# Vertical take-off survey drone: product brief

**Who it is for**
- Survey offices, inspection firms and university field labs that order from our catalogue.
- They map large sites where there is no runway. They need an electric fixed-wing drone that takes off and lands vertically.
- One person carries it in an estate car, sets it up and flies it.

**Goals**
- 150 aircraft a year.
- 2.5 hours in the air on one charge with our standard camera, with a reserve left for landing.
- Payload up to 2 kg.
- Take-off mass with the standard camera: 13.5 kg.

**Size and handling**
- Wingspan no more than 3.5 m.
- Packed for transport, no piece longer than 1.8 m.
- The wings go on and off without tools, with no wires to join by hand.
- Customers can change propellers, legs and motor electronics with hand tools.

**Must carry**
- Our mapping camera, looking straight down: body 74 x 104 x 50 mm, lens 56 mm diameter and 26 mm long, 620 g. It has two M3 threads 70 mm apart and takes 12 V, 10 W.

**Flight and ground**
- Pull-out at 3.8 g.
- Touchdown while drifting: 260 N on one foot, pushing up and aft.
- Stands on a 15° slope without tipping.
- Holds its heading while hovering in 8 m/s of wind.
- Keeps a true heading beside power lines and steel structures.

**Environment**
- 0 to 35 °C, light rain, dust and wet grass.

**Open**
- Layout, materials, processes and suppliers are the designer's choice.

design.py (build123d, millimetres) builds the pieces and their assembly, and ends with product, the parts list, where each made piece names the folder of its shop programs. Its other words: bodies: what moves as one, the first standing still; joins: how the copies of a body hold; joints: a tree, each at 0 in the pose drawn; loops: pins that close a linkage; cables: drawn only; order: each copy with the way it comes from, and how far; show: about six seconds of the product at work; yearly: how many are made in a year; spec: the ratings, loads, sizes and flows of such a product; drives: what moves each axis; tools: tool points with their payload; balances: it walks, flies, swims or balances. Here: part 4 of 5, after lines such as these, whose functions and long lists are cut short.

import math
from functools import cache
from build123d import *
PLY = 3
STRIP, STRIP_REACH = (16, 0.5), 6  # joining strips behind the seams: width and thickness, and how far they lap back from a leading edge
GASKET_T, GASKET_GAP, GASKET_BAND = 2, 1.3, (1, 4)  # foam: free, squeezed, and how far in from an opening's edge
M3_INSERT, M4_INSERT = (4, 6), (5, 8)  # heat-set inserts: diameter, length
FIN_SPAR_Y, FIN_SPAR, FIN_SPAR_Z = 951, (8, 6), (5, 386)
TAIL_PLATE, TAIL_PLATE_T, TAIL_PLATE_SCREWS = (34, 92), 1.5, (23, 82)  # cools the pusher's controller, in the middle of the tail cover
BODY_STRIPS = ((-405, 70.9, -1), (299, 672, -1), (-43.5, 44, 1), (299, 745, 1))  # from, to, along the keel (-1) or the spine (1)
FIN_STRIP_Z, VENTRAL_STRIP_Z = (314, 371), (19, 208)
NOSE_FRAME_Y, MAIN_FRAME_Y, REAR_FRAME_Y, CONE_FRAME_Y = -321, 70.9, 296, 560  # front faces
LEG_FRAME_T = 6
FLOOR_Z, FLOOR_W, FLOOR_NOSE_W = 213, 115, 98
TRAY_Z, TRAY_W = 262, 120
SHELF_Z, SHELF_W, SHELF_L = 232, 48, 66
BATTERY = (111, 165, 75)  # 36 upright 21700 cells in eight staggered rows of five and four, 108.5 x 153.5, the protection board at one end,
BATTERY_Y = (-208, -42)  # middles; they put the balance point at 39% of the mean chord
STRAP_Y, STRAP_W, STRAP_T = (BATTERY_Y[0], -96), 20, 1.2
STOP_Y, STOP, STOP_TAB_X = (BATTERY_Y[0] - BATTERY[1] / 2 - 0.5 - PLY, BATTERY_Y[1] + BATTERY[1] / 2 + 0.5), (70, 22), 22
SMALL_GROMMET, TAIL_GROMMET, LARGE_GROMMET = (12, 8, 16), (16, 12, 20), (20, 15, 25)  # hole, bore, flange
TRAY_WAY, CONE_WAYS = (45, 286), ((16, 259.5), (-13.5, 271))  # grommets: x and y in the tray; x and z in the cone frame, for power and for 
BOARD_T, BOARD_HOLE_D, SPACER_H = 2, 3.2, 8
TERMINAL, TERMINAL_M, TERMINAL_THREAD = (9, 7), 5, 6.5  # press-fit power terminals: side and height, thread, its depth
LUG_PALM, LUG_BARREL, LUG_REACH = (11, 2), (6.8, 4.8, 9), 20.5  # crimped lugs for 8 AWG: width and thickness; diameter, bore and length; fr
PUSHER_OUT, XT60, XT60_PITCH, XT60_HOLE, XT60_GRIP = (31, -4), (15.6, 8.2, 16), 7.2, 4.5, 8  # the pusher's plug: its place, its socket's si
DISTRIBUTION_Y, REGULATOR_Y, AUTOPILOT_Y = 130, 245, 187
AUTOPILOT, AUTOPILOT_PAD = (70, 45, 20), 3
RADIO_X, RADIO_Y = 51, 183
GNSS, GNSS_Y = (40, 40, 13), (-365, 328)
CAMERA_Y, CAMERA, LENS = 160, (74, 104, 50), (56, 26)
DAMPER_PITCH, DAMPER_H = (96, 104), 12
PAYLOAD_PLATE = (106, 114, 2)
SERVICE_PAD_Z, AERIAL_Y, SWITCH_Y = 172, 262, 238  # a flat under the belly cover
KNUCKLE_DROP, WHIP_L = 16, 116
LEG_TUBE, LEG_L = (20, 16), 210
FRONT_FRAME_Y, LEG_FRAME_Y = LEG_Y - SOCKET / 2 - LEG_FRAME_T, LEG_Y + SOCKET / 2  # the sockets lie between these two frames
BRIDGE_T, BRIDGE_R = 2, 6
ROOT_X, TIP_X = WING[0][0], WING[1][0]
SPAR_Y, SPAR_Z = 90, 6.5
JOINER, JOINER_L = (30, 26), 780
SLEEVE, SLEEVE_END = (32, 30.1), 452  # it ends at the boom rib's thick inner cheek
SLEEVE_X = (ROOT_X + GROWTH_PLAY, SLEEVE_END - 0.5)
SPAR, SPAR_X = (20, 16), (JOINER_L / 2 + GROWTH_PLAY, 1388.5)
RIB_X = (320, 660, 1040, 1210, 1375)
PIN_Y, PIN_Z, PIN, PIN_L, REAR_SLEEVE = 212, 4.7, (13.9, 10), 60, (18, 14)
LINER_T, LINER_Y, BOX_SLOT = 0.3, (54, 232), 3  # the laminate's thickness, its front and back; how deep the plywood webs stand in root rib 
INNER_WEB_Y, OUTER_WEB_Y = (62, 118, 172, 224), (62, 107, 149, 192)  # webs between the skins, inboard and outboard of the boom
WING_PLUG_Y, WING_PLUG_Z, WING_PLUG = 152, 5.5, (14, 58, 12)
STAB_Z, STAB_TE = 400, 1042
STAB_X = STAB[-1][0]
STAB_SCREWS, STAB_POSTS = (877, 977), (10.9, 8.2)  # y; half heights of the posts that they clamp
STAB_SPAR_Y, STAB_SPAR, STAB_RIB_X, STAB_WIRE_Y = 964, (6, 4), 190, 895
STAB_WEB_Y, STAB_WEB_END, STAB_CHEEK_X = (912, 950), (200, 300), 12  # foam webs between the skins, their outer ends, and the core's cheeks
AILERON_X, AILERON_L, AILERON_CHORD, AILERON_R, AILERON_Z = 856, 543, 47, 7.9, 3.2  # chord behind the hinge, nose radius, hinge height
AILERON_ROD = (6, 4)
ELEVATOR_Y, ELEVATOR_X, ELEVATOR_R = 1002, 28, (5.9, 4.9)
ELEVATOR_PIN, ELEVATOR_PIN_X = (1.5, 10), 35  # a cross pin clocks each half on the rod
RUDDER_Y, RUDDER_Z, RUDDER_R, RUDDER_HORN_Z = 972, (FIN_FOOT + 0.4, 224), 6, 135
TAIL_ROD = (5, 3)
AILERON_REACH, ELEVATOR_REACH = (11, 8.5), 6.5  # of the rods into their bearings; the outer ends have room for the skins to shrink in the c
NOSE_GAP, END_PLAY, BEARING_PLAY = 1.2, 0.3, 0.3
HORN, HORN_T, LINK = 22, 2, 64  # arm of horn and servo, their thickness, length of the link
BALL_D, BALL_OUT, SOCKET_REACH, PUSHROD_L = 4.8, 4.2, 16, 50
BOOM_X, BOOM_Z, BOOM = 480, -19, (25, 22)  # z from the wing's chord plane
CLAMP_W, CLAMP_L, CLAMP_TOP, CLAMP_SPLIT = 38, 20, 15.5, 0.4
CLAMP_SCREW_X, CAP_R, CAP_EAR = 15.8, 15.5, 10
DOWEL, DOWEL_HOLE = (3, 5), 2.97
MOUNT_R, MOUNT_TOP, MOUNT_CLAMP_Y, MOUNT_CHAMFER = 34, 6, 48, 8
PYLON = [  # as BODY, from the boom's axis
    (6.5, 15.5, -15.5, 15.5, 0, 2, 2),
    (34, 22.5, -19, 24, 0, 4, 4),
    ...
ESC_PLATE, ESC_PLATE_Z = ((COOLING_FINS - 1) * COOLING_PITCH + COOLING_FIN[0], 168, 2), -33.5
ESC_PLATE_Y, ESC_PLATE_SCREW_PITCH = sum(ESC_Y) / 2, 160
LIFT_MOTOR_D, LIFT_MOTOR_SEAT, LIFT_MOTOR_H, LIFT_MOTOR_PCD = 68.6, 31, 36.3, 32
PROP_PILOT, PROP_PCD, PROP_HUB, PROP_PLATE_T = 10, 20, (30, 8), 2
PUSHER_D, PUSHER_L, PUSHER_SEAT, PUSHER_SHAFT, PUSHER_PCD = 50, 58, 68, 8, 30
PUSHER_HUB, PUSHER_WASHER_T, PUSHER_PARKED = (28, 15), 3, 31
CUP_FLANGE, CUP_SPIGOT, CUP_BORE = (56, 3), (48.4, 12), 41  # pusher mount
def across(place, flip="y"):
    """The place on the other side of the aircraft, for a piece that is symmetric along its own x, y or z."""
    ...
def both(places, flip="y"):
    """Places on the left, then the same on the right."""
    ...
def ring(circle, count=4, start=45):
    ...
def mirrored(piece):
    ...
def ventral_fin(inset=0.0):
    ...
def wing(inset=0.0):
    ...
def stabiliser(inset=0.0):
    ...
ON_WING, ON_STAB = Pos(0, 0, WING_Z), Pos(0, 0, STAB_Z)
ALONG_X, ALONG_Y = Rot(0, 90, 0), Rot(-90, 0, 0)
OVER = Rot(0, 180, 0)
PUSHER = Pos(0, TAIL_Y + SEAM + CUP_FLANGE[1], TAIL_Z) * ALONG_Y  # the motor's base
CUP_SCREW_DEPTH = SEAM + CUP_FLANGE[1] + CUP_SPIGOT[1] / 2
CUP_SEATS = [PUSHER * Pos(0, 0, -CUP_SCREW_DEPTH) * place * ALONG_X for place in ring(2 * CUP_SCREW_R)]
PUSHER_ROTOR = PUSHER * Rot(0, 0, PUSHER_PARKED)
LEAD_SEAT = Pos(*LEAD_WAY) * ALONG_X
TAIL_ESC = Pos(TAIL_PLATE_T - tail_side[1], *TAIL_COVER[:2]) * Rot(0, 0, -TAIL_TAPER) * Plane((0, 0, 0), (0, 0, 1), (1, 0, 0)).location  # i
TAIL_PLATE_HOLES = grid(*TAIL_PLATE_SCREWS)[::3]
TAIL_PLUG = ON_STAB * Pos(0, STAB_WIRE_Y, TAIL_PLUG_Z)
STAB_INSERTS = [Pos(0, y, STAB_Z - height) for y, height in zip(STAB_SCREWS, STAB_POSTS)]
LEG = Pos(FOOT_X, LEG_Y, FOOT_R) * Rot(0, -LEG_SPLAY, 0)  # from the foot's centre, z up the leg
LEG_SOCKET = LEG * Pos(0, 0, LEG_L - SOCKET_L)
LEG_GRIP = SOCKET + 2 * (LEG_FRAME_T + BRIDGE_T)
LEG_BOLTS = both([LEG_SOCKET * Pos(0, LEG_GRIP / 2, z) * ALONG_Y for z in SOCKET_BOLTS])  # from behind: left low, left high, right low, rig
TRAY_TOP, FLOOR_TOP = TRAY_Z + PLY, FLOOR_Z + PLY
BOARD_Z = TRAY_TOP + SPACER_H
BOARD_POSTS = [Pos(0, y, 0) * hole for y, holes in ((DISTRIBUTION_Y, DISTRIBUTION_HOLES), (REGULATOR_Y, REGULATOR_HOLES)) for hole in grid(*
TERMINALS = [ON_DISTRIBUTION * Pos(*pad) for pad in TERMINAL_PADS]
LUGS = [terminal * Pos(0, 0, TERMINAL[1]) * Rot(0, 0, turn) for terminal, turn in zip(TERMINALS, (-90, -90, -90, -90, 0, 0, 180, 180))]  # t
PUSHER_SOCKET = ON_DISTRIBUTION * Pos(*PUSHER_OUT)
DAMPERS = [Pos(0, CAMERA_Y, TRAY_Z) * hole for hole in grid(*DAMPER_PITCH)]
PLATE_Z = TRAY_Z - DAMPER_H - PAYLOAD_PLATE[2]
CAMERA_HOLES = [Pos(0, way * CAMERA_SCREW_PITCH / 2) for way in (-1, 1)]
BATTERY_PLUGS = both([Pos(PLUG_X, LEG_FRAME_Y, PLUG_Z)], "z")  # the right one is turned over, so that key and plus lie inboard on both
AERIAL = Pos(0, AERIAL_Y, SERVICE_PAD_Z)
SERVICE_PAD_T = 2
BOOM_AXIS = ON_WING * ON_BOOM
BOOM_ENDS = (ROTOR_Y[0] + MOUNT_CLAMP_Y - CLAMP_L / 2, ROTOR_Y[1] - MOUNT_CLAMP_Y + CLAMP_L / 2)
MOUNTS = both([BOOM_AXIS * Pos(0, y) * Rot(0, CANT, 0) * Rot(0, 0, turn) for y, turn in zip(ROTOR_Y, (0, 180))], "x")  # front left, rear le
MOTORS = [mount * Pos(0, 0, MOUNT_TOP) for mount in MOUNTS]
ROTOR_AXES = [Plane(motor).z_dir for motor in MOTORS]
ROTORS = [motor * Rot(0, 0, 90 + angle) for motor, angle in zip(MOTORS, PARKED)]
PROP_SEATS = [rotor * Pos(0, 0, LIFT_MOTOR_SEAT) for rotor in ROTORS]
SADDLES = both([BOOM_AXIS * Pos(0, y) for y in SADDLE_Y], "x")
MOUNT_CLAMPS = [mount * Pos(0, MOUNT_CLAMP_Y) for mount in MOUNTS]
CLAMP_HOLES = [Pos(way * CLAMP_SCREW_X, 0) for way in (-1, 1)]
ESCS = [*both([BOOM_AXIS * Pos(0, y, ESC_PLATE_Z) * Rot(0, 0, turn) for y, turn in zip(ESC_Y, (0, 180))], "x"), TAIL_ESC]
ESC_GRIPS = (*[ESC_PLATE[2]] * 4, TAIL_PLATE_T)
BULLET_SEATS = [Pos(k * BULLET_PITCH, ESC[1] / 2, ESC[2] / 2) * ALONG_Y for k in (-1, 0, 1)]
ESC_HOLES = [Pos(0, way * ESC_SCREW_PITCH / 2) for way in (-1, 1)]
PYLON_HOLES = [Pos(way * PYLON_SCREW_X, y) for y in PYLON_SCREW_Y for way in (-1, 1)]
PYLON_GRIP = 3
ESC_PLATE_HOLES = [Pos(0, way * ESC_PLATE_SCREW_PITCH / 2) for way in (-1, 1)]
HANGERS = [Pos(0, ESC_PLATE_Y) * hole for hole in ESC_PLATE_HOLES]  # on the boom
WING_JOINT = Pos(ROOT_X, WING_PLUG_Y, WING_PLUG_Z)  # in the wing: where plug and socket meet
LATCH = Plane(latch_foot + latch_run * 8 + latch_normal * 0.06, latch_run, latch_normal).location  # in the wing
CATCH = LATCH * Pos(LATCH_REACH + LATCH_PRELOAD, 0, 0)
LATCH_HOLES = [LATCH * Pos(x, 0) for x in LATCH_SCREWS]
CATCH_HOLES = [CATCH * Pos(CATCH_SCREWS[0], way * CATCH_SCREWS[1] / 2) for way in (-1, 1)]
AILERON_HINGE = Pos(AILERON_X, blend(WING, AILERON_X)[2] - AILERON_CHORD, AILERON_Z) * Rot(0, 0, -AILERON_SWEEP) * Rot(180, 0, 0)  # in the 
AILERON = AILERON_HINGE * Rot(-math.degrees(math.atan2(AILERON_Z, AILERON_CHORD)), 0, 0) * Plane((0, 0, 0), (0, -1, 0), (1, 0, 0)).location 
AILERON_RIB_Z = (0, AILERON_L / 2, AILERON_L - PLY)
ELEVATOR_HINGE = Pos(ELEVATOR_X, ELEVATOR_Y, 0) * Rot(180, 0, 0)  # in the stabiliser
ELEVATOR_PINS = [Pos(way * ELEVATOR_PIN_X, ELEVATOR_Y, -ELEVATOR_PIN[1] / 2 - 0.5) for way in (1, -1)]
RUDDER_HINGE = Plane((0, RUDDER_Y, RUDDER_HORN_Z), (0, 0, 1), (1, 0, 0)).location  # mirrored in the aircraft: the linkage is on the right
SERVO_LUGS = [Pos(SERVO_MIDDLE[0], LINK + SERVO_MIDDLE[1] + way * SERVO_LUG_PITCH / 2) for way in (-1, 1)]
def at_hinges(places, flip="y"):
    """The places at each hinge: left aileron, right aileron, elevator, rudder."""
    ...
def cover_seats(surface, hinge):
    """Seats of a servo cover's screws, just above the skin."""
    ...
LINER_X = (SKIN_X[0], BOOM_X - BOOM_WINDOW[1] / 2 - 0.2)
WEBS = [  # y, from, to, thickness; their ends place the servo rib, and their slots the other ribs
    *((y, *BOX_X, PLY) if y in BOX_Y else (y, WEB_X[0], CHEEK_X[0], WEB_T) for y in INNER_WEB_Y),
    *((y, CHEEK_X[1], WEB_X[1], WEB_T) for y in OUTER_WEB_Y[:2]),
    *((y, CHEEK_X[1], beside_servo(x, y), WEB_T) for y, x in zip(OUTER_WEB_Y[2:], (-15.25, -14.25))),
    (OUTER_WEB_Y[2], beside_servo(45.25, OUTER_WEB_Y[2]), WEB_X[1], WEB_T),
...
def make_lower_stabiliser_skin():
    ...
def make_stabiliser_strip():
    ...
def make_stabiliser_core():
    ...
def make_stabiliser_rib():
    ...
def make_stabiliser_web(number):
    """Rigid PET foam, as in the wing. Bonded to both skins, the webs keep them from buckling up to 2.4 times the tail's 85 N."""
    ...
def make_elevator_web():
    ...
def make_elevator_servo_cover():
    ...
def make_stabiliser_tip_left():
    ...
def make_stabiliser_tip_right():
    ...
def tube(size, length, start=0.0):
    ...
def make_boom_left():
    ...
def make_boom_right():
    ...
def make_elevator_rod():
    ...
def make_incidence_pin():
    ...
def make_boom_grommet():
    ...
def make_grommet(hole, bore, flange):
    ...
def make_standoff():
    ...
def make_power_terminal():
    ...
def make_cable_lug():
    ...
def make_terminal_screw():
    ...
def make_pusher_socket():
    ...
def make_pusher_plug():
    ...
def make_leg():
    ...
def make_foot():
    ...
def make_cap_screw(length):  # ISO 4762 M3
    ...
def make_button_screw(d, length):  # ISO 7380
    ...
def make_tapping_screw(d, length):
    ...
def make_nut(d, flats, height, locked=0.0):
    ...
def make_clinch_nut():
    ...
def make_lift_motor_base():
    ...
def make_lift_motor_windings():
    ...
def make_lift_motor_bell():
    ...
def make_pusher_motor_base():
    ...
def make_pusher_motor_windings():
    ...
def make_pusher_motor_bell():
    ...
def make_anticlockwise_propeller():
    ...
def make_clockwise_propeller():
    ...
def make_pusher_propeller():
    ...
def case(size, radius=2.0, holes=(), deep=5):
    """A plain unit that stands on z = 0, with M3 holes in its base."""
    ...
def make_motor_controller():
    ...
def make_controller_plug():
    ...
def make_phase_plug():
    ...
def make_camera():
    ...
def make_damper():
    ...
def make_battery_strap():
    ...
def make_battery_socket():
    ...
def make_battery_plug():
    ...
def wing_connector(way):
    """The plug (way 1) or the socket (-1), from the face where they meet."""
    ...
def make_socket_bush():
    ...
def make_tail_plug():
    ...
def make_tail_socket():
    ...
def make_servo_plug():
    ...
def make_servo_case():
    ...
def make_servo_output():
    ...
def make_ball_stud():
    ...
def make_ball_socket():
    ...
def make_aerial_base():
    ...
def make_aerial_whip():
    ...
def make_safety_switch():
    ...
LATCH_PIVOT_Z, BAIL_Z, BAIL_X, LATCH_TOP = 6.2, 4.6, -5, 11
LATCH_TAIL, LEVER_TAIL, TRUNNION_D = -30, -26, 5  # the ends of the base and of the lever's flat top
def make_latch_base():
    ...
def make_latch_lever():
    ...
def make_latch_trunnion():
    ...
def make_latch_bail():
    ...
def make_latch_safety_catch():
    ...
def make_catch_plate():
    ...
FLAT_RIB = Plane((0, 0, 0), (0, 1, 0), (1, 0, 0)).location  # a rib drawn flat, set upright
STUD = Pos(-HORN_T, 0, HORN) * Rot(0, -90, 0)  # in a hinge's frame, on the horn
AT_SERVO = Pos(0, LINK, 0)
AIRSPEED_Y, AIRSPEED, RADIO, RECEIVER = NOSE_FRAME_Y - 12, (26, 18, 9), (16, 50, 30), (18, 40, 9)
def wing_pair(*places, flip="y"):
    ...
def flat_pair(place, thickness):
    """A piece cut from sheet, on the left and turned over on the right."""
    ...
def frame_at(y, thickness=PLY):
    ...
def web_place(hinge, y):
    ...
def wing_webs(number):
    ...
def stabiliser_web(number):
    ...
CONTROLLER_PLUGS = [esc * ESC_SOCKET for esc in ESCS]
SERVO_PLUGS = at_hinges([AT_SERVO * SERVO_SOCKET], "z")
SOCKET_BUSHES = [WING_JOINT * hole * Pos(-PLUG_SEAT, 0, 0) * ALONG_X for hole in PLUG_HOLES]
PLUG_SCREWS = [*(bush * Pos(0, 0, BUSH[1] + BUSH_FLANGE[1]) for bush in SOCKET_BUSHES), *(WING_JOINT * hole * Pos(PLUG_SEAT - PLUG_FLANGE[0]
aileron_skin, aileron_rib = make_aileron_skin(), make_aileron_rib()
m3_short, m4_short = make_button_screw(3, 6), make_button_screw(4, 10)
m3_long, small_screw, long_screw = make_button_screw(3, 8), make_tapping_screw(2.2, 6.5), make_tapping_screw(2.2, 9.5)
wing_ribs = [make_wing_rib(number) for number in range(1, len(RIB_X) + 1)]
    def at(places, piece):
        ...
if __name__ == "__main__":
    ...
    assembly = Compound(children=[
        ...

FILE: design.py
        *at([Pos(0, 0, FLOOR_TOP) * frame_at(y) for y in STOP_Y], make_battery_stop()),  # Battery stop
        *at([Pos(way * TRAY_WAY[0], TRAY_WAY[1], TRAY_TOP) for way in (1, -1)], make_grommet(*SMALL_GROMMET)),  # Tray grommet
        *at([frame_at(CONE_FRAME_Y) * Pos(*way, PLY) for way in CONE_WAYS], make_grommet(*LARGE_GROMMET)),  # Cone grommet
        Pos(0, 0, TRAY_Z) * make_avionics_tray(),  # Avionics tray-1
        Pos(0, 0, SHELF_Z) * make_nose_shelf(),  # Nose shelf-1
        *at(both([LEG]), make_leg()),  # Leg
        *at(both([LEG]), make_foot()),  # Foot
        *at(both([LEG_SOCKET]), make_leg_socket()),  # Leg socket
        *at(LEG_BOLTS, make_cap_screw(45)),  # Leg bolt thread-locked
        frame_at(LEG_FRAME_Y + LEG_FRAME_T, BRIDGE_T) * make_leg_bridge(),  # Leg bridge-1
        frame_at(FRONT_FRAME_Y - BRIDGE_T, BRIDGE_T) * make_nut_bridge(),  # Nut bridge-1
        *at([bolt * Pos(0, 0, -LEG_GRIP) * OVER for bolt in LEG_BOLTS], make_clinch_nut()),  # Leg nut
        # supply and avionics
        *at([Pos(0, y, FLOOR_TOP) for y in BATTERY_Y], case(BATTERY, 5)),  # Battery
        *at([Pos(0, y, FLOOR_Z) for y in STRAP_Y], make_battery_strap()),  # Battery strap
        *at(BATTERY_PLUGS, make_battery_socket()),  # Battery socket
        *at(BATTERY_PLUGS, make_battery_plug()),  # Battery plug
        Pos(0, DISTRIBUTION_Y, BOARD_Z) * make_distribution_board(),  # Distribution board-1
        *at(TERMINALS, make_power_terminal()),  # Power terminal
        *at(LUGS, make_cable_lug()),  # Cable lug
        *at([lug * Pos(0, 0, LUG_PALM[1]) for lug in LUGS], make_terminal_screw()),  # Terminal screw
        PUSHER_SOCKET * make_pusher_socket(),  # Pusher socket-1
        PUSHER_SOCKET * Pos(0, 0, XT60[2]) * make_pusher_plug(),  # Pusher plug-1
        Pos(0, REGULATOR_Y, BOARD_Z) * make_regulator_board(),  # Regulator board-1
        *at([Pos(0, 0, BOARD_Z) * post * OVER for post in BOARD_POSTS], make_standoff()),  # Board standoff
        *at([Pos(0, 0, TRAY_Z) * post * OVER for post in BOARD_POSTS], m3_long),  # Board screw with nylon patch
        *at([Pos(0, 0, BOARD_Z + BOARD_T) * post for post in BOARD_POSTS], make_nut(3, 5.5, 2.4)),  # Board nut thread-locked
        Pos(0, AUTOPILOT_Y, TRAY_TOP) * make_autopilot_pad(),  # Autopilot pad-1
        Pos(0, AUTOPILOT_Y, TRAY_TOP + AUTOPILOT_PAD) * case(AUTOPILOT, 4),  # Autopilot-1
        Pos(RADIO_X, RADIO_Y, TRAY_TOP) * case(RADIO),  # Data radio-1
        Pos(-RADIO_X, RADIO_Y, TRAY_TOP) * case(RECEIVER),  # Control receiver-1
        *at([Pos(0, GNSS_Y[0], SHELF_Z + PLY), Pos(0, GNSS_Y[1], TRAY_TOP)], case(GNSS, 8)),  # Satellite receiver
        Pos(0, AIRSPEED_Y, SHELF_Z + PLY) * case(AIRSPEED),  # Airspeed sensor-1
        Pos(0, SWITCH_Y, SERVICE_PAD_Z) * make_safety_switch(),  # Safety switch-1
        Pos(0, SWITCH_Y, SERVICE_PAD_Z + SERVICE_PAD_T) * make_nut(8, 10, 2),  # Switch nut-1
        AERIAL * make_aerial_base(),  # Aerial base-1
        AERIAL * Pos(0, 0, -KNUCKLE_DROP) * make_aerial_whip(),  # Aerial whip-1
        AERIAL * Pos(0, 0, SERVICE_PAD_T) * make_nut(6.35, 7.9, 1.8),  # Aerial nut-1
        *at(DAMPERS, make_damper()),  # Damper
        *at([place * Pos(0, 0, PLY) for place in DAMPERS], make_nut(3, 5.5, 2.4, 4)),  # Damper nut
        *at([place * Pos(0, 0, PLATE_Z - TRAY_Z) * OVER for place in DAMPERS], m3_short),  # Damper screw with nylon patch
        Pos(0, CAMERA_Y, PLATE_Z) * make_payload_plate(),  # Payload plate-1
        Pos(0, CAMERA_Y, PLATE_Z) * make_camera(),  # Camera-1
        *at([Pos(0, CAMERA_Y, PLATE_Z + PAYLOAD_PLATE[2]) * hole for hole in CAMERA_HOLES], m3_short),  # Camera screw with nylon patch
        # wings
        ON_WING * make_upper_skin_left(),  # Upper skin left-1
        ON_WING * make_upper_skin_right(),  # Upper skin right-1
        ON_WING * make_lower_skin_left(),  # Lower skin left-1
        ON_WING * make_lower_skin_right(),  # Lower skin right-1
        ON_WING * wing_liner(1),  # Upper liner left-1
        ON_WING * mirrored(wing_liner(1)),  # Upper liner right-1
        ON_WING * wing_liner(-1),  # Lower liner left-1
        ON_WING * mirrored(wing_liner(-1)),  # Lower liner right-1
        ON_WING * make_wing_strip_left(),  # Wing strip left-1
        ON_WING * make_wing_strip_right(),  # Wing strip right-1
        ON_WING * make_root_rib_left(),  # Root rib left-1
        ON_WING * make_root_rib_right(),  # Root rib right-1
        ON_WING * make_boom_rib_left(),  # Boom rib left-1
        ON_WING * make_boom_rib_right(),  # Boom rib right-1
        ON_WING * make_servo_rib_left(),  # Servo rib left-1
        ON_WING * make_servo_rib_right(),  # Servo rib right-1
        ON_WING * make_wing_tip_left(),  # Wing tip left-1
        ON_WING * make_wing_tip_right(),  # Wing tip right-1
        *at([ON_WING * Pos(x, 0, 0) * FLAT_RIB for x in (RIB_X[0], -RIB_X[0] - PLY)], wing_ribs[0]),  # Wing rib A
        *at([ON_WING * Pos(x, 0, 0) * FLAT_RIB for x in (RIB_X[1], -RIB_X[1] - PLY)], wing_ribs[1]),  # Wing rib B
        *at([ON_WING * Pos(x, 0, 0) * FLAT_RIB for x in (RIB_X[2], -RIB_X[2] - PLY)], wing_ribs[2]),  # Wing rib C
        *at([ON_WING * Pos(x, 0, 0) * FLAT_RIB for x in (RIB_X[3], -RIB_X[3] - PLY)], wing_ribs[3]),  # Wing rib D
        *at([ON_WING * Pos(x, 0, 0) * FLAT_RIB for x in (RIB_X[4], -RIB_X[4] - PLY)], wing_ribs[4]),  # Wing rib E
        *at(wing_webs(1), make_wing_web(1)),  # Wing web A
        *at(wing_webs(2), make_wing_web(2)),  # Wing web B
        *at(wing_webs(3), make_wing_web(3)),  # Wing web C
        *at(wing_webs(4), make_wing_web(4)),  # Wing web D
        *at(wing_webs(5), make_wing_web(5)),  # Wing web E
        *at(wing_webs(6), make_wing_web(6)),  # Wing web F
        *at(wing_webs(7), make_wing_web(7)),  # Wing web G
        *at(wing_webs(8), make_wing_web(8)),  # Wing web H
        *at(wing_webs(9), make_wing_web(9)),  # Wing web I
        *at(flat_pair(web_place(ON_WING * AILERON_HINGE, AILERON_WEB_Y), PLY), make_aileron_web()),  # Aileron web
        *at(wing_pair(Pos(SLEEVE_X[0], SPAR_Y, SPAR_Z) * ALONG_X), tube(SLEEVE, SLEEVE_X[1] - SLEEVE_X[0])),  # Wing sleeve
        *at(wing_pair(Pos(SPAR_X[0], SPAR_Y, SPAR_Z) * ALONG_X), tube(SPAR, SPAR_X[1] - SPAR_X[0])),  # Wing spar
        *at(wing_pair(Pos(ROOT_X - PIN_L / 2, PIN_Y, PIN_Z) * ALONG_X), make_incidence_pin()),  # Incidence pin
        *at(wing_pair(WING_JOINT, flip="z"), wing_connector(1)),  # Wing plug
        *at(wing_pair(WING_JOINT, flip="z"), wing_connector(-1)),  # Wing socket
        *at(wing_pair(*SOCKET_BUSHES), make_socket_bush()),  # Socket bush
        *at(wing_pair(*PLUG_SCREWS), long_screw),  # Plug screw
        *at(flat_pair(ON_WING * Pos(ROOT_X + GASKET_GAP - GASKET_T, WING_PLUG_Y, WING_PLUG_Z) * FLAT_RIB, GASKET_T), make_root_gasket()),  # Root gasket
        *at(wing_pair(LATCH), make_latch_base()),  # Latch base
        *at(wing_pair(LATCH), make_latch_lever()),  # Latch lever
        *at(wing_pair(LATCH), make_latch_bail()),  # Latch bail
        *at(wing_pair(LATCH), make_latch_trunnion()),  # Latch trunnion
        *at(wing_pair(LATCH), make_latch_safety_catch()),  # Latch safety catch
        *at(wing_pair(CATCH), make_catch_plate()),  # Catch plate
        *at(wing_pair(*[hole * Pos(0, 0, 1) for hole in LATCH_HOLES + CATCH_HOLES]), make_tapping_screw(2.9, 9.5)),  # Latch screw
        # control surfaces and their servos
        *at([place * turn for place in wing_pair(AILERON) for turn in (Location(), Pos(0, 0, AILERON_L) * Rot(180, 0, 0))], aileron_skin),  # Aileron skin
        *at(wing_pair(*[AILERON * Pos(0, 0, z) for z in AILERON_RIB_Z]), aileron_rib),  # Aileron rib
        *at(wing_pair(*[AILERON * Pos(0, 0, z + PLY + 0.5) for z in AILERON_RIB_Z[:2]]), make_aileron_strip()),  # Aileron strip
        *at(wing_pair(AILERON * Pos(0, 0, -AILERON_REACH[0])), tube(AILERON_ROD, AILERON_L + sum(AILERON_REACH))),  # Aileron rod
        *at(flat_pair(ON_WING * AILERON_HINGE * Pos(-HORN_T, 0, 0) * FLAT_RIB, HORN_T), make_aileron_horn()),  # Aileron horn
        ON_STAB * make_elevator_left(),  # Elevator left-1
        ON_STAB * make_elevator_right(),  # Elevator right-1
        ON_STAB * Pos(0, ELEVATOR_Y, 0) * make_elevator_rod(),  # Elevator rod-1
        *at([ON_STAB * pin for pin in ELEVATOR_PINS], tube((ELEVATOR_PIN[0], 0), ELEVATOR_PIN[1])),  # Elevator pin
        Location() * make_rudder(),  # Rudder-1
        Pos(0, RUDDER_Y, 3) * tube(TAIL_ROD, RUDDER_Z[1] + 4),  # Rudder rod-1
        Location() * make_rudder_post(),  # Rudder post-1
        ON_WING * make_aileron_servo_cover_left(),  # Aileron servo cover left-1
        ON_WING * make_aileron_servo_cover_right(),  # Aileron servo cover right-1
        ON_STAB * make_elevator_servo_cover(),  # Elevator servo cover-1
        Location() * make_rudder_servo_cover(),  # Rudder servo cover-1
        *at(at_hinges([AT_SERVO], "z"), make_servo_case()),  # Servo case
        *at(at_hinges([AT_SERVO]), make_servo_output()),  # Servo output
        *at(SERVO_PLUGS, make_servo_plug()),  # Servo plug
        *at(at_hinges([lug * Pos(0, 0, 1) for lug in SERVO_LUGS]), small_screw),  # Servo screw
        *at([*wing_pair(*cover_seats(wing(), AILERON_HINGE)), *(ON_STAB * seat for seat in cover_seats(stabiliser(), ELEVATOR_HINGE)), *map(across, cover_seats(ventral_fin(), RUDDER_HINGE))], small_screw),  # Servo cover screw
        *at(at_hinges([AT_SERVO * STUD, STUD]), make_ball_stud()),  # Ball stud
        *at(at_hinges([AT_SERVO * STUD * Rot(0, 0, 180), STUD], "x"), make_ball_socket()),  # Ball socket
        *at(at_hinges([STUD * Pos(0, (LINK + PUSHROD_L) / 2, BALL_OUT) * ALONG_Y]), tube((2.5, 0), PUSHROD_L, -PUSHROD_L)),  # Pushrod
        *at(at_hinges([STUD * Pos(0, y, BALL_OUT) * ALONG_Y for y in (SOCKET_REACH, LINK - SOCKET_REACH - 2)]), make_nut(2.5, 5, 2)),  # Pushrod nut
        *at(at_hinges([Pos(0, y, HORN) * ALONG_X for y in (LINK, 0)]), make_nut(2, 4, 1.6)),  # Stud nut thread-locked
        # stabiliser
        ON_STAB * make_upper_stabiliser_skin(),  # Upper stabiliser skin-1
        ON_STAB * make_lower_stabiliser_skin(),  # Lower stabiliser skin-1
        ON_STAB * make_stabiliser_strip(),  # Stabiliser strip-1
        ON_STAB * make_stabiliser_core(),  # Stabiliser core-1
        ON_STAB * make_stabiliser_tip_left(),  # Stabiliser tip left-1
        ON_STAB * make_stabiliser_tip_right(),  # Stabiliser tip right-1
        ON_STAB * Pos(1 - STAB_X, STAB_SPAR_Y, 0) * ALONG_X * tube(STAB_SPAR, 2 * STAB_X - 2),  # Stabiliser spar-1
        *at([ON_STAB * Pos(x, 0, 0) * FLAT_RIB for x in (STAB_RIB_X, -STAB_RIB_X - PLY)], make_stabiliser_rib()),  # Stabiliser rib
        stabiliser_web(1) * make_stabiliser_web(1),  # Stabiliser web A-1
        stabiliser_web(2) * make_stabiliser_web(2),  # Stabiliser web B-1
        stabiliser_web(3) * make_stabiliser_web(3),  # Stabiliser web C-1
        stabiliser_web(4) * make_stabiliser_web(4),  # Stabiliser web D-1
        *at(flat_pair(web_place(ON_STAB * ELEVATOR_HINGE, ELEVATOR_WEB_Y), PLY), make_elevator_web()),  # Elevator web
        TAIL_PLUG * make_tail_plug(),  # Tail plug-1
        TAIL_PLUG * make_tail_socket(),  # Tail socket-1
        *at(STAB_INSERTS, tube((M4_INSERT[0], 4), M4_INSERT[1], -M4_INSERT[1])),  # Fin insert
        *at([Pos(0, y, STAB_Z + height) for y, height in zip(STAB_SCREWS, STAB_POSTS)], make_button_screw(4, 30)),  # Stabiliser screw with nylon patch
        # booms and lift drives
        BOOM_AXIS * make_pylon_left(),  # Pylon left-1
        across(BOOM_AXIS, "x") * make_pylon_right(),  # Pylon right-1
        *at(both([BOOM_AXIS], "x"), make_pylon_cover()),  # Pylon cover
        *at(both([BOOM_AXIS * Pos(0, 0, -PYLON_GRIP) * hole * OVER for hole in PYLON_HOLES]), long_screw),  # Pylon screw
        BOOM_AXIS * make_boom_left(),  # Boom left-1
        across(BOOM_AXIS, "x") * make_boom_right(),  # Boom right-1
        *at(both([BOOM_AXIS * hanger for hanger in HANGERS]), make_plate_hanger()),  # Plate hanger
        *at(both([BOOM_AXIS], "x"), make_boom_grommet()),  # Boom grommet
        *at(both([BOOM_AXIS * Pos(0, PYLON[0][0] - END_PLAY, 0) * Rot(90, 0, 0), BOOM_AXIS * Pos(0, PYLON[-1][0] + END_PLAY, 0) * ALONG_Y]), make_boom_collar()),  # Boom collar
        *at(SADDLES, make_boom_saddle()),  # Boom saddle
        *at(SADDLES + MOUNT_CLAMPS, make_clamp_cap()),  # Clamp cap
        *at([clamp * Pos(0, 0, -CAP_R) for clamp in SADDLES + MOUNT_CLAMPS], tube((DOWEL[0], 0), DOWEL[1])),  # Cap pin
        *at([saddle * hole * Pos(0, 0, CLAMP_TOP) * OVER for saddle in SADDLES for hole in CLAMP_HOLES], tube((M3_INSERT[0], 3), M3_INSERT[1], -M3_INSERT[1])),  # Rib insert
        *at([saddle * hole * Pos(0, 0, -CAP_EAR) * OVER for saddle in SADDLES for hole in CLAMP_HOLES], make_cap_screw(30)),  # Saddle screw thread-locked
        *at([clamp * hole * Pos(0, 0, -CAP_EAR) * OVER for clamp in MOUNT_CLAMPS for hole in CLAMP_HOLES], make_cap_screw(16)),  # Clamp screw thread-locked
        *at(MOUNTS, make_motor_mount()),  # Motor mount
        *at(MOTORS, make_lift_motor_base()),  # Lift motor base
        *at(MOTORS, make_lift_motor_windings()),  # Lift motor windings
        *at(ROTORS, make_lift_motor_bell()),  # Lift motor bell

        *at([*(mount * hole * Pos(0, 0, CLAMP_SPLIT) * OVER for mount in MOUNTS for hole in ring(LIFT_MOTOR_PCD)), *(PUSHER * hole * Pos(0, 0, -CUP_FLANGE[1]) * OVER for hole in ring(PUSHER_PCD))], m4_short),  # Motor screw thread-locked
        *at([PROP_SEATS[0], PROP_SEATS[3]], make_clockwise_propeller()),  # Clockwise propeller
        *at([PROP_SEATS[1], PROP_SEATS[2]], make_anticlockwise_propeller()),  # Anticlockwise propeller
        *at([seat * Pos(0, 0, PROP_HUB[1]) for seat in PROP_SEATS], make_hub_plate()),  # Hub plate
        *at([seat * hole * Pos(0, 0, PROP_HUB[1] + PROP_PLATE_T) for seat in PROP_SEATS for hole in ring(PROP_PCD, 2, 0)], make_button_screw(3, 16)),  # Hub screw thread-locked
        *at(ESCS, make_motor_controller()),  # Motor controller
        *at(CONTROLLER_PLUGS, make_controller_plug()),  # Controller plug
        *at([esc * seat for esc in ESCS for seat in BULLET_SEATS], make_phase_plug()),  # Phase plug
        *at(both([BOOM_AXIS * Pos(0, ESC_PLATE_Y, ESC_PLATE_Z - ESC_PLATE[2])], "x"), make_controller_plate()),  # Controller plate
        *at(both([BOOM_AXIS * Pos(0, ESC_PLATE_Y, ESC_PLATE_Z - ESC_PLATE[2]) * hole * OVER for hole in ESC_PLATE_HOLES]), long_screw),  # Plate screw
        *at([esc * hole * Pos(0, 0, -grip) * OVER for esc, grip in zip(ESCS, ESC_GRIPS) for hole in ESC_HOLES], m3_short),  # Controller screw thread-locked
        # cruise drive
        TAIL_ESC * Pos(0, 0, -TAIL_PLATE_T) * make_tail_plate(),  # Tail plate-1
        *at([TAIL_ESC * hole * Pos(0, 0, -TAIL_PLATE_T) * OVER for hole in TAIL_PLATE_HOLES], small_screw),  # Tail plate screw
        LEAD_SEAT * make_grommet(*TAIL_GROMMET),  # Tail grommet-1
        PUSHER * make_pusher_mount(),  # Pusher mount-1
        *at(CUP_SEATS, m3_long),  # Mount screw with nylon patch
        PUSHER * make_pusher_motor_base(),  # Pusher motor base-1
        PUSHER * make_pusher_motor_windings(),  # Pusher motor windings-1
        PUSHER_ROTOR * make_pusher_motor_bell(),  # Pusher motor bell-1
        PUSHER_ROTOR * Pos(0, 0, PUSHER_SEAT + PUSHER_HUB[1]) * OVER * make_pusher_propeller(),  # Pusher propeller-1
        PUSHER_ROTOR * Pos(0, 0, PUSHER_SEAT + PUSHER_HUB[1]) * make_pusher_washer(),  # Pusher washer-1
        PUSHER_ROTOR * Pos(0, 0, PUSHER_SEAT + PUSHER_HUB[1] + PUSHER_WASHER_T) * make_nut(8, 13, 6.8, 9.2),  # Pusher nut-1
    ])


# ================================================================ product
WHITE, BLACK, ANODISED = "white paint", "black plastic", "black anodised"
SIDES = ((1, "left", 1), (2, "right", -1))  # copy's number, name, way along x
ROTOR_NAMES = ("front left rotor", "rear left rotor", "front right rotor", "rear right rotor")
PROPELLERS = ("Clockwise propeller-1", "Anticlockwise propeller-1", "Anticlockwise propeller-2", "Clockwise propeller-2")
SURFACES = ("left aileron", "right aileron", "elevator", "rudder")
THROWS = (20, 20, 25, 25)
RIBS = [f"Wing rib {letter}" for letter in "ABCDE"]
WING_WEBS = [f"Wing web {letter}" for letter in "ABCDEFGHI"]
BOX_WEBS = [name for name, (*_, thickness) in zip(WING_WEBS, WEBS) if thickness == PLY]
STABILISER_WEBS = [f"Stabiliser web {letter}" for letter in "ABCD"]
FUSELAGE_STRIPS = ("Front keel strip", "Rear keel strip", "Front spine strip", "Rear spine strip", "Fin strip", "Ventral strip")


def xyz(value):
    return [round(v, 4) for v in (value.position if isinstance(value, Location) else value)]


def each(name, number, count):
    """The copies of a piece that belong to one of several like places."""
    return [f"{name}-{(number - 1) * count + k}" for k in range(1, count + 1)]


def made(material, finish, *names):
    return {name: {"folder": name.lower().replace(" ", "_"), "material": material, "finish": finish} for name in names}


def handed(*names):
    return [f"{name} {side}" for name in names for side in ("left", "right")]


def unit(name, material, finish, grams, **more):
    return {"bought": name, "material": material, "finish": finish, "grams": grams, **more}


def carbon(size, length, note=""):
    name = f"carbon fibre tube {size[0]} x {size[1]}" if size[1] else f"carbon fibre rod {size[0]}"
    return unit(f"{name}, {length:g} long{note}", "carbon fibre", BLACK, round(math.pi / 4 * (size[0] ** 2 - size[1] ** 2) * length * 0.00155, 1))


def joining_strip(length):
    name = f"ASA strip {STRIP[0]} x {STRIP[1]}, cut to length, warmed and laid in behind the seam"
    return unit(name, "ASA", "white plastic", round(STRIP[0] * STRIP[1] * length * 0.00107, 1), flexible=True)


def laminate():
    length, width = (round(end - start) for start, end in (LINER_X, LINER_Y))
    return unit(f"carbon fibre sheet {LINER_T}, woven, cut at 45 degrees to {length} x {width}", "carbon fibre", BLACK, round(length * width * LINER_T * 0.00155, 1), flexible=True)


def tapped(d, pitch, places, start, end, male=False):
    return [{"male": male, "d": d, "pitch": pitch, "from": xyz(place * Pos(0, 0, start)), "to": xyz(place * Pos(0, 0, end))} for place in places]


LIFT_MOTOR = "brushless outrunner motor 6215, 180 KV, 44.4 V 58 A 2685 W, sensorless"
PUSHER_MOTOR = "brushless outrunner motor 4130, 200 KV, 44.4 V 45 A 1800 W, sensorless"
SERVO_NAME = "digital wing servo 30 x 10 x 35, metal gears, potentiometer, 7.4 V, 0.7 N m, with its arm"
BALL_LINK = "ball link M2.5 with M2 ball stud"
LATCH_NAME = "adjustable toggle latch 50 x 18 with safety catch, M3 screw eye, zinc steel, 300 N"
WING_SOCKET = "floating blind-mate socket with two mounting bushes, 2 power and 5 signal poles, 140 A"
AERIAL_NAME = "915 MHz whip aerial with friction knuckle, SMA bulkhead"

pieces = {
    **made("ASA", WHITE, *handed("Fuselage", "Upper skin", "Lower skin"), "Nose hatch", "Aileron skin", "Upper stabiliser skin", "Lower stabiliser skin"),
    **made("PA12", WHITE, "Top hatch", "Belly cover", "Tail cover", "Fin cap", "Fin shoe", "Rudder", "Pylon cover", "Elevator servo cover", "Rudder servo cover", "Stabiliser core",
           *handed("Root fairing", "Wing tip", "Stabiliser tip", "Elevator", "Pylon", "Aileron servo cover")),
    **made("PA12", "white plastic", "Nose plug", "Nose sill", "Hatch bow", "Hatch tongue", "Top sill", "Belly sill", "Tail frame", "Firewall ring", "Rudder post", "Plate hanger", *handed("Root rib", "Boom rib", "Servo rib")),
    **made("plywood", "plywood", "Nose frame", "Front leg frame", "Leg frame", "Main frame", "Rear frame", "Cone frame", "Longeron", "Battery floor", "Battery keel", "Battery stop", "Avionics tray", "Nose shelf",
           *RIBS, *BOX_WEBS, "Aileron rib", "Stabiliser rib"),
    **made("foam", "white foam", *(name for name in WING_WEBS if name not in BOX_WEBS), *STABILISER_WEBS, "Aileron web", "Elevator web"),
    **made("aluminium 6061-T6", ANODISED, "Motor mount", "Boom saddle", "Clamp cap", "Boom collar", "Leg socket", "Leg bridge", "Nut bridge", "Pusher mount", "Pusher washer", "Hub plate", "Payload plate"),
    **made("aluminium 6063-T6", "aluminium", "Controller plate"),
    **made("aluminium 6061-T6", "aluminium", "Pitot nose", "Aileron horn", "Tail plate"),
    **made("brass C360", "brass", "Static port"),
    **made("foam", "dark grey foam", "Autopilot pad", "Root gasket"),
    **made("FR4", "green", "Distribution board", "Regulator board"),
    **{name: carbon(BOOM, BOOM_ENDS[1] - BOOM_ENDS[0], ", drilled") for name in handed("Boom")},
    "Leg": carbon(LEG_TUBE, LEG_L, ", drilled"),
    "Wing joiner": carbon(JOINER, JOINER_L, ", ground to slide in its sleeves, cut to fit"),
    "Centre sleeve": carbon(SLEEVE, 2 * ROOT_X - 1),
    "Rear sleeve": carbon(REAR_SLEEVE, 2 * ROOT_X - 1),
    "Wing sleeve": carbon(SLEEVE, SLEEVE_X[1] - SLEEVE_X[0]),
    "Wing spar": carbon(SPAR, SPAR_X[1] - SPAR_X[0]),
    "Incidence pin": carbon((REAR_SLEEVE[1], PIN[1]), PIN_L, f", ground to {PIN[0]}"),
    **{name: laminate() for name in handed("Upper liner", "Lower liner")},
    "Aileron rod": carbon(AILERON_ROD, AILERON_L + sum(AILERON_REACH)),
    "Elevator rod": carbon(TAIL_ROD, 2 * (STAB_X + ELEVATOR_REACH), ", drilled"),
    "Rudder rod": carbon(TAIL_ROD, RUDDER_Z[1] + 4),
    "Stabiliser spar": carbon(STAB_SPAR, 2 * STAB_X - 2),
    "Fin spar": carbon(FIN_SPAR, FIN_SPAR_Z[1] - FIN_SPAR_Z[0]),
    **{name: joining_strip(end - start) for name, (start, end, *_) in zip(FUSELAGE_STRIPS, (*BODY_STRIPS, FIN_STRIP_Z, VENTRAL_STRIP_Z))},
    **{name: joining_strip(TIP_X - ROOT_X) for name in handed("Wing strip")},
    "Stabiliser strip": joining_strip(2 * STAB_X),
    "Aileron strip": joining_strip(AILERON_L / 2),
    "Lift motor base": unit(LIFT_MOTOR, "aluminium 7075", ANODISED, 45, threads=tapped(4, 0.7, ring(LIFT_MOTOR_PCD), 0, 6)),
    "Lift motor windings": unit(LIFT_MOTOR, "copper on silicon steel", "copper", 137),
    "Lift motor bell": unit(LIFT_MOTOR, "aluminium and steel", ANODISED, 110, threads=tapped(3, 0.5, ring(PROP_PCD, 2, 0), LIFT_MOTOR_SEAT, LIFT_MOTOR_SEAT - 7)),
    "Pusher motor base": unit(PUSHER_MOTOR, "aluminium 7075", ANODISED, 50, threads=tapped(4, 0.7, ring(PUSHER_PCD), 0, 8)),
    "Pusher motor windings": unit(PUSHER_MOTOR, "copper on silicon steel", "copper", 170),
    "Pusher motor bell": unit(PUSHER_MOTOR, "aluminium and steel", ANODISED, 150, threads=tapped(8, 1.25, [Pos(0, 0, PUSHER_SEAT + PUSHER_HUB[1])], -2, PUSHER_WASHER_T + 11, True)),
    "Clockwise propeller": unit("carbon propeller 21 x 7 in, clockwise", "carbon fibre", "#2b2b2d plastic", 42),
    "Anticlockwise propeller": unit("carbon propeller 21 x 7 in, anticlockwise", "carbon fibre", "#2b2b2d plastic", 42),
    "Pusher propeller": unit("carbon pusher propeller 15 x 10 in", "carbon fibre", "#2b2b2d plastic", 36),
    "Motor controller": unit("brushless speed controller 12S, 50 V 60 A", "aluminium, potted", ANODISED, 55, threads=tapped(3, 0.5, ESC_HOLES, 0, 5.5)),
    "Controller plug": unit("keyed plug, 2 power poles and 1 signal pole, 60 A", "pa6 and brass", "yellow plastic", 3),
    "Phase plug": unit("bullet plug 4 mm, gold-plated, sleeved, 70 A", "brass", BLACK, 1.2),
    "Servo plug": unit("keyed servo plug, 3 poles, 3 A", "pa6 and brass", BLACK, 0.3),
    "Servo case": unit(SERVO_NAME, "aluminium", ANODISED, 25),
    "Servo output": unit(SERVO_NAME, "aluminium", "aluminium", 3, threads=tapped(2, 0.4, [Pos(0, 0, HORN) * ALONG_X], -HORN_T, 0)),
    "Ball stud": unit(BALL_LINK, "stainless steel", "stainless steel", 0.7, threads=tapped(2, 0.4, [Location()], 0, -4.5, True)),
    "Ball socket": unit(BALL_LINK, "pa6", BLACK, 0.4, threads=tapped(2.5, 0.45, [Pos(0, 0, BALL_OUT) * ALONG_Y], SOCKET_REACH, 6)),
    "Pushrod": {"bought": f"ROD M2.5x{PUSHROD_L}", "finish": "stainless steel"},
    "Battery": unit("lithium-ion battery pack 12S3P, 44.4 V 15 Ah, 135 A, with protection, thermistor and 150 A fuse rated for 58 V", "cells in shrink sleeve", "#23456e plastic", 2700),
    "Battery strap": unit("hook-and-loop battery strap 20 wide", "fabric", "red fabric", 6, flexible=True),
    "Battery socket": unit("QS8 panel connector, 2 shrouded pins, keyed, 150 A", "pa6 and brass", "yellow plastic", 16),
    "Battery plug": unit("QS8-S anti-spark connector, 2 sunk contacts, keyed, 150 A", "pa6 and brass", "yellow plastic", 18),
    "Power terminal": unit("press-fit power terminal M5, 9 x 9, 16 pins, 160 A", "brass", "tin", 4.4, threads=tapped(TERMINAL_M, 0.8, [Pos(0, 0, TERMINAL[1])], 0, -TERMINAL_THREAD)),
    "Cable lug": unit("crimp ring terminal 10 mm2 M5, tinned copper, with shrink sleeve, 150 A", "copper", "tin", 4.5),
    "Terminal screw": unit("socket screw M5 x 8 with captive conical spring washer", "stainless steel", "stainless steel", 3.4, threads=tapped(TERMINAL_M, 0.8, [Location()], 0, -7, True)),
    "Pusher socket": unit("XT60 board connector, upright, 2 poles, keyed, 60 A", "pa6 and brass", "yellow plastic", 3.5),
    "Pusher plug": unit("XT60 cable connector, 2 poles, keyed, 60 A", "pa6 and brass", "yellow plastic", 3.5),
    "Wing plug": unit("blind-mate plug with guide pins, 2 power and 5 signal poles, 140 A", "pa6 and brass", BLACK, 17),
    "Wing socket": unit(WING_SOCKET, "pa6 and brass", BLACK, 16),
    "Socket bush": unit(WING_SOCKET, "brass", "brass", 0.4),
    "Tail plug": unit("keyed panel plug, 3 poles, 3 A", "pa6 and brass", BLACK, 1.2),
    "Tail socket": unit("keyed cable socket, 3 poles, 3 A", "pa6 and brass", BLACK, 1.5),
    "Nose gasket": unit("self-adhesive closed-cell EPDM foam strip, 2 thick, laid as a ring", "foam", "dark grey foam", 0.8, flexible=True),
    "Top gasket": unit("self-adhesive closed-cell EPDM foam strip, 2 thick, laid as a ring", "foam", "dark grey foam", 0.8, flexible=True),
    "Tray grommet": unit("push-in rubber grommet for a 12 mm hole, 12 x 8, 3 mm panel", "rubber", "black rubber", 1, flexible=True),
    "Tail grommet": unit("push-in rubber grommet for a 16 mm hole, 16 x 12, 3 mm panel", "rubber", "black rubber", 1.4, flexible=True),
    "Cone grommet": unit("push-in rubber grommet for a 20 mm hole, 20 x 15, 3 mm panel", "rubber", "black rubber", 2.2, flexible=True),
    "Boom grommet": unit("rubber edge strip, 1 thick, laid as a ring", "rubber", "black rubber", 0.5, flexible=True),
    "Autopilot": unit("autopilot with two inertial units and barometer, 5 V 3 W", "aluminium", "orange anodised", 70),
    "Data radio": unit("data link radio 915 MHz, 12 V 5 W", "abs", "grey plastic", 40),
    "Control receiver": unit("radio control receiver 2.4 GHz, 5 V 0.5 W", "abs", BLACK, 12),
    "Satellite receiver": unit("RTK satellite receiver with patch aerial and compass, 5 V 1 W", "abs", BLACK, 36),
    "Airspeed sensor": unit("differential pressure airspeed sensor with a tee on its static side, 5 V 0.1 W", "abs", BLACK, 6),
    "Safety switch": unit("sealed push-button safety switch 8 mm, 5 V", "pa6", "red plastic", 4, threads=tapped(8, 0.75, [Location()], 0, 10, True)),
    "Switch nut": unit("thin panel nut M8x0.75, hexagon 10, 2 thick, brass", "brass", "brass", 0.6, threads=tapped(8, 0.75, [Location()], 0, 2)),
    "Camera": unit("mapping camera, full frame, 35 mm lens, 12 V 10 W", "aluminium", ANODISED, 620, threads=tapped(3, 0.5, CAMERA_HOLES, 0, -6)),
    "Damper": unit("rubber buffer mount 9 x 12 M3, stud and tapped hole", "rubber", "black rubber", 2.5, threads=[*tapped(3, 0.5, [Location()], 0, 8, True), *tapped(3, 0.5, [Pos(0, 0, -DAMPER_H)], 0, 5.5)]),
    "Aerial base": unit(AERIAL_NAME, "brass and tpu", BLACK, 7, threads=tapped(6.35, 0.706, [Location()], 0, 8, True)),
    "Aerial whip": unit(AERIAL_NAME, "tpu", BLACK, 9),
    "Aerial nut": unit("thin panel nut 1/4-36, hexagon 7.9, 1.8 thick, brass", "brass", "brass", 0.4, threads=tapped(6.35, 0.706, [Location()], 0, 1.8)),
    "Foot": unit("round rubber ferrule for a 20 mm tube", "rubber", "black rubber", 7),
    "Latch base": unit(LATCH_NAME, "zinc steel", "blackened steel", 4.3),
    "Latch lever": unit(LATCH_NAME, "zinc steel", "blackened steel", 4.9),
    "Latch bail": unit(LATCH_NAME, "zinc steel", "blackened steel", 2, threads=tapped(3, 0.5, [Pos(BAIL_X, 0, BAIL_Z) * ALONG_X], -TRUNNION_D / 2, 8, True)),
    "Latch trunnion": unit(LATCH_NAME, "zinc steel", "blackened steel", 1, threads=tapped(3, 0.5, [Pos(BAIL_X, 0, BAIL_Z) * ALONG_X], TRUNNION_D / 2, -TRUNNION_D / 2)),
    "Latch safety catch": unit(LATCH_NAME, "stainless spring steel 301", "blackened steel", 0.2),
    "Catch plate": unit("catch plate for toggle latch 50, 18 wide, zinc steel, 400 N", "zinc steel", "blackened steel", 2),
    "Hatch screw": unit("knurled thumb screw M3 x 6, low, head 12 x 2.5, with nylon patch", "stainless steel 303", "blackened steel", 2.4, threads=tapped(3, 0.5, [Location()], 0, -6, True)),
    "Board standoff": unit(f"male-female hexagon standoff M3 x {SPACER_H} + 6, 5.5 across flats, brass", "brass", "brass", 1.7,
                           threads=[*tapped(3, 0.5, [Location()], -0.75, -6, True), *tapped(3, 0.5, [Location()], SPACER_H, SPACER_H - 6)]),
    **{name: {"bought": size, "finish": "stainless steel"} for size, names in {
        "ISO7380 M3x6": ("Damper screw with nylon patch", "Camera screw with nylon patch", "Controller screw thread-locked"),
        "ISO7380 M3x8": ("Cover screw with nylon patch", "Board screw with nylon patch", "Mount screw with nylon patch"),
        "ISO7380 M4x10": ("Motor screw thread-locked",),
        "ISO7380 M4x30": ("Stabiliser screw with nylon patch",),
        "ISO4762 M3x16": ("Clamp screw thread-locked",),
        "ISO4762 M3x30": ("Saddle screw thread-locked",),
        "ISO4762 M3x45": ("Leg bolt thread-locked",),
        "TAPPING 2.2x6.5": ("Servo screw", "Servo cover screw", "Tail plate screw"),
        "TAPPING 2.2x9.5": ("Pylon screw", "Plug screw", "Plate screw"),
        "TAPPING 2.9x9.5": ("Latch screw",),
        "TAPPING 2.9x13": ("Shoe screw",),
        "CLINCH M3": ("Leg nut",),
        "ISO10511 M3": ("Damper nut",),
        "ISO4032 M3": ("Board nut thread-locked",),
        "ISO7040 M8": ("Pusher nut",),
        "ISO4032 M2": ("Stud nut thread-locked",),
        "ISO4032 M2.5": ("Pushrod nut",),
        "ISO2338 3x5": ("Cap pin",),
        "ISO2338 1.5x10": ("Elevator pin",),
    }.items() for name in names},
    "Hub screw thread-locked": {"bought": "ISO7380 M3x16", "finish": "blackened steel"},
    "Sill insert": {"bought": "INSERT M3x6"},
    "Rib insert": {"bought": "INSERT M3x6"},
    "Fin insert": {"bought": "INSERT M4x8"},
}
pieces["Pusher mount"]["threads"] = tapped(3, 0.5, [Pos(0, 0, -CUP_SCREW_DEPTH) * place * ALONG_X for place in ring(CUP_SPIGOT[0])], 0, (CUP_BORE - CUP_SPIGOT[0]) / 2)
pieces["Motor mount"]["threads"] = tapped(3, 0.5, [Pos(0, MOUNT_CLAMP_Y) * hole for hole in CLAMP_HOLES], CLAMP_SPLIT, CLAMP_TOP - 5)

# ---------------------------------------------------------------- what moves
# Wings, stabiliser, hatches and packs come off, and the latches open, only on the ground; they count with the frame
bodies, joints, loops, drives = {"frame": []}, [], [], []
for n, (name, motor, axis, prop) in enumerate(zip(ROTOR_NAMES, MOTORS, ROTOR_AXES, PROPELLERS), 1):
    bodies[name] = [f"Lift motor bell-{n}", prop, f"Hub plate-{n}", *each("Hub screw thread-locked", n, 2)]
    joints.append({"name": name, "type": "hinge", "on": "frame", "moves": name, "at": xyz(motor), "axis": xyz(axis)})
    drives.append({"joint": name, "by": [f"Lift motor base-{n}", f"Lift motor bell-{n}"], "rated": 1.5, "peak": 2.9, "speed": 6290 * 6})
bodies["pusher"] = ["Pusher motor bell-1", "Pusher propeller-1", "Pusher washer-1", "Pusher nut-1"]
joints.append({"name": "pusher", "type": "hinge", "on": "frame", "moves": "pusher", "at": xyz(PUSHER), "axis": [0, 1, 0]})
drives.append({"joint": "pusher", "by": ["Pusher motor base-1", "Pusher motor bell-1"], "rated": 1.2, "peak": 1.9, "speed": 8000 * 6})

surface_copies = [
    *([*each("Aileron skin", n, 2), *each("Aileron rib", n, 3), *each("Aileron strip", n, 2), f"Aileron rod-{n}", f"Aileron horn-{n}"] for n in (1, 2)),
    ["Elevator left-1", "Elevator right-1", "Elevator rod-1", *each("Elevator pin", 1, 2)],
    ["Rudder-1", "Rudder rod-1"],
]
HINGE_AXES = [Plane(place).z_dir for place in at_hinges([ALONG_X])]
HINGE_OUT = [Plane(place).z_dir for place in at_hinges([Location()])]
for k, (name, copies, throw) in enumerate(zip(SURFACES, surface_copies, THROWS)):
    n, axis = k + 1, xyz(HINGE_AXES[k])
    hinge, shaft, servo_ball, horn_ball = (xyz(at_hinges([place])[k]) for place in (Location(), AT_SERVO, AT_SERVO * STUD * Pos(0, 0, BALL_OUT), STUD * Pos(0, 0, BALL_OUT)))
    bodies[f"{name} servo"] = [f"Servo output-{n}", f"Ball stud-{2 * n - 1}", f"Stud nut thread-locked-{2 * n - 1}"]
    bodies[f"{name} link"] = [f"Pushrod-{n}", *each("Pushrod nut", n, 2), *each("Ball socket", n, 2)]
    bodies[name] = [*copies, f"Ball stud-{2 * n}", f"Stud nut thread-locked-{2 * n}"]
    joints += [  # the link's ends are balls; they count as hinges, as all four axes are parallel
        {"name": f"{name} servo", "type": "hinge", "on": "frame", "moves": f"{name} servo", "at": shaft, "axis": axis, "range": [-throw, throw]},
        {"name": f"{name} link", "type": "hinge", "on": f"{name} servo", "moves": f"{name} link", "at": servo_ball, "axis": axis},
        {"name": name, "type": "hinge", "on": "frame", "moves": name, "at": hinge, "axis": axis},
    ]
    loops.append({"between": [f"{name} link", name], "at": horn_ball, "axis": axis})
    drives.append({"joint": f"{name} servo", "by": [f"Servo case-{n}", f"Servo output-{n}"], "rated": 0.25, "peak": 0.7, "speed": 400})
bodies["aerial"] = ["Aerial whip-1"]
joints.append({"name": "aerial", "type": "hinge", "on": "frame", "moves": "aerial", "at": xyz(AERIAL * Pos(0, 0, -KNUCKLE_DROP)), "axis": [-1, 0, 0], "range": [0, 90], "holds_by": ["Aerial base-1", "Aerial whip-1"]})


# ---------------------------------------------------------------- what is bonded, pressed and clamped
def join(how, first, *others):
    return [[first, other, how] for other in others]


HALVES = ("Fuselage left-1", "Fuselage right-1")
STAB_SKINS = ("Upper stabiliser skin-1", "Lower stabiliser skin-1")
# Skins are bonded with a gap-filling acrylic: on a joining strip at leading edges, spine and keel, and on a bead between the flanks at trailing edges. Nylon to carbon is epoxy.
# The liners are bonded over their whole face with a toughened acrylic, under vacuum in the skin's own tool.
# Spars, sleeves and hinge rods are bonded at one place only and slide in their other ribs, as the skins grow with heat and carbon doesn't.
joins = [
    *join("glue", *HALVES),
    *(pair for half in HALVES for pair in join("glue", half, "Nose sill-1", "Hatch bow-1", "Top sill-1", "Belly sill-1", "Tail frame-1", "Firewall ring-1", "Rudder post-1", "Fin cap-1", "Nose plug-1",
                                               "Nose frame-1", "Front leg frame-1", "Leg frame-1", "Main frame-1", "Rear frame-1", "Cone frame-1", *(f"{strip}-1" for strip in FUSELAGE_STRIPS))),
    *join("glue", "Battery floor-1", "Nose frame-1", "Front leg frame-1", "Leg frame-1", "Main frame-1", *each("Battery stop", 1, 2), *each("Battery keel", 1, 2)),
    *join("glue", "Leg frame-1", "Leg bridge-1"),
    *join("glue", "Front leg frame-1", "Nut bridge-1"),
    *join("press", "Nut bridge-1", *each("Leg nut", 1, 4)),
    *join("glue", "Avionics tray-1", "Main frame-1", "Rear frame-1"),
    *join("glue", "Nose shelf-1", "Nose frame-1"),
    *join("glue", "Avionics tray-1", "Autopilot pad-1", "Data radio-1", "Control receiver-1", "Satellite receiver-2"),  # double-sided tape
    *join("glue", "Nose shelf-1", "Satellite receiver-1", "Airspeed sensor-1"),  # double-sided tape
    *join("glue", "Autopilot pad-1", "Autopilot-1"),  # double-sided tape
    *join("snap", "Avionics tray-1", *each("Tray grommet", 1, 2)),
    *join("snap", "Cone frame-1", *each("Cone grommet", 1, 2)),
    *join("snap", "Firewall ring-1", "Tail grommet-1"),
    *join("press", "Distribution board-1", *each("Power terminal", 1, len(TERMINALS))),
    *join("solder", "Distribution board-1", "Pusher socket-1"),
    *join("glue", "Top gasket-1", "Top sill-1"),
    *join("glue", "Nose plug-1", "Pitot nose-1"),
    *join("glue", "Nose hatch-1", "Nose gasket-1", "Hatch tongue-1"),
    *join("glue", "Fin spar-1", "Tail frame-1"),
    *join("glue", "Rudder rod-1", "Rudder-1"),
    *join("glue", "Elevator rod-1", "Elevator left-1", "Elevator right-1", *each("Elevator pin", 1, 2)),
    *join("glue", *STAB_SKINS),
    *(pair for skin in STAB_SKINS for pair in join("glue", skin, "Stabiliser strip-1", "Stabiliser core-1", "Stabiliser tip left-1", "Stabiliser tip right-1", *each("Stabiliser rib", 1, 2), *each("Elevator web", 1, 2),
                                                    *(f"{web}-1" for web in STABILISER_WEBS))),
    *(pair for k, web in enumerate(STABILISER_WEBS) for pair in join("glue", f"{web}-1", f"Stabiliser rib-{k // len(STAB_WEB_Y) + 1}", "Stabiliser core-1")),
    *join("glue", "Stabiliser core-1", "Stabiliser spar-1", "Tail plug-1"),
    *join("press", "Fin cap-1", *each("Fin insert", 1, 2)),  # all inserts are knurled and melted in
    *(pair for n, ledge in enumerate(("Nose sill-1", "Top sill-1", "Belly sill-1", "Tail frame-1"), 1) for pair in join("press", ledge, *each("Sill insert", n, 2))),
    *([f"Clamp cap-{n}", f"Cap pin-{n}", "press"] for n in range(1, 9)),
    # plugs are held by their sprung contacts and pulled by hand
    *join("press", "Tail plug-1", "Tail socket-1"),
    *join("press", "Pusher socket-1", "Pusher plug-1"),
    *([f"Battery socket-{n}", f"Battery plug-{n}", "press"] for n in (1, 2)),
    *([f"Servo case-{n}", f"Servo plug-{n}", "press"] for n in range(1, 5)),
    *(pair for n in range(1, 6) for pair in join("press", f"Motor controller-{n}", f"Controller plug-{n}", *each("Phase plug", n, 3))),
]
for n, side, way in SIDES:
    skins, fairing, boom = (f"Upper skin {side}-1", f"Lower skin {side}-1"), f"Root fairing {side}-1", f"Boom {side}-1"
    ribs, webs = ([f"{name}-{n}" for name in names] for names in (RIBS, WING_WEBS))
    root_rib, boom_rib, servo_rib = (f"{rib} rib {side}-1" for rib in ("Root", "Boom", "Servo"))
    liners, inner = (f"Upper liner {side}-1", f"Lower liner {side}-1"), len(INNER_WEB_Y)
    joins += [
        *join("glue", f"Fuselage {side}-1", fairing, f"Static port-{n}", f"Longeron-{n}"),
        *join("glue", f"Longeron-{n}", "Main frame-1", "Rear frame-1"),
        *join("glue", fairing, "Centre sleeve-1", "Rear sleeve-1"),
        *join("glue", "Leg frame-1", f"Battery socket-{n}"),
        *join("glue", f"Leg socket-{n}", "Front leg frame-1", "Leg frame-1"),
        *join("tie", f"Battery strap-{n}", f"Battery-{n}", "Battery floor-1"),  # closed by hook and loop
        *join("glue", f"Leg-{n}", f"Foot-{n}"),
        *join("glue", *skins),
        *(pair for skin in skins for pair in join("glue", skin, f"Wing strip {side}-1", root_rib, boom_rib, servo_rib, *ribs, *webs[inner:], f"Aileron web-{n}", f"Wing tip {side}-1")),
        *(pair for liner, skin in zip(liners, skins) for pair in join("glue", liner, skin, root_rib, boom_rib, ribs[0], *webs[:inner])),
        *(pair for web in BOX_WEBS for pair in join("glue", f"{web}-{n}", root_rib, boom_rib)),
        *([web, rib, "glue"] for web, (_, start, end, _) in zip(webs, WEBS) for rib, x in zip(ribs, RIB_X) if start < x < end),
        *join("glue", boom_rib, f"Wing sleeve-{n}", f"Wing spar-{n}"),
        *join("glue", root_rib, f"Incidence pin-{n}", f"Root gasket-{n}"),
        *join("press", boom_rib, *each("Rib insert", n, 4)),
        *join("glue", skins[1], f"Pylon {side}-1"),
        *join("glue", boom, *each("Boom collar", n, 2), *each("Plate hanger", n, 2), f"Boom grommet-{n}"),
        *join("clamp", boom, *each("Boom saddle", n, 2), *each("Motor mount", n, 2), *each("Clamp cap", n, 2), *each("Clamp cap", n + 2, 2)),
        *join("glue", *each("Aileron skin", n, 2)),
        *(pair for skin in each("Aileron skin", n, 2) for pair in join("glue", skin, *each("Aileron rib", n, 3), *each("Aileron strip", n, 2))),
        *join("glue", each("Aileron rib", n, 3)[0], f"Aileron rod-{n}", f"Aileron horn-{n}"),
        *join("glue", f"Aileron horn-{n}", f"Aileron rod-{n}"),
    ]

# ---------------------------------------------------------------- order of assembly
ABOVE, BELOW, AHEAD, BEHIND, LEFT, RIGHT = (0, 0, 1), (0, 0, -1), (0, -1, 0), (0, 1, 0), (1, 0, 0), (-1, 0, 0)


def put(copies, way=None, travel=60):
    step = {"put": [copies] if isinstance(copies, str) else list(copies)}
    return {**step, "from": xyz(way), "travel": travel} if way is not None else step


def group(name, steps, way, travel=60):
    return [{"group": name, "steps": steps}, put(f"@{name}", way, travel)]


def one_by_one(copies, seats, travel=20):
    """Each along its own seat's axis."""
    return [put(copy, Plane(seat).z_dir, travel) for copy, seat in zip(copies, seats)]
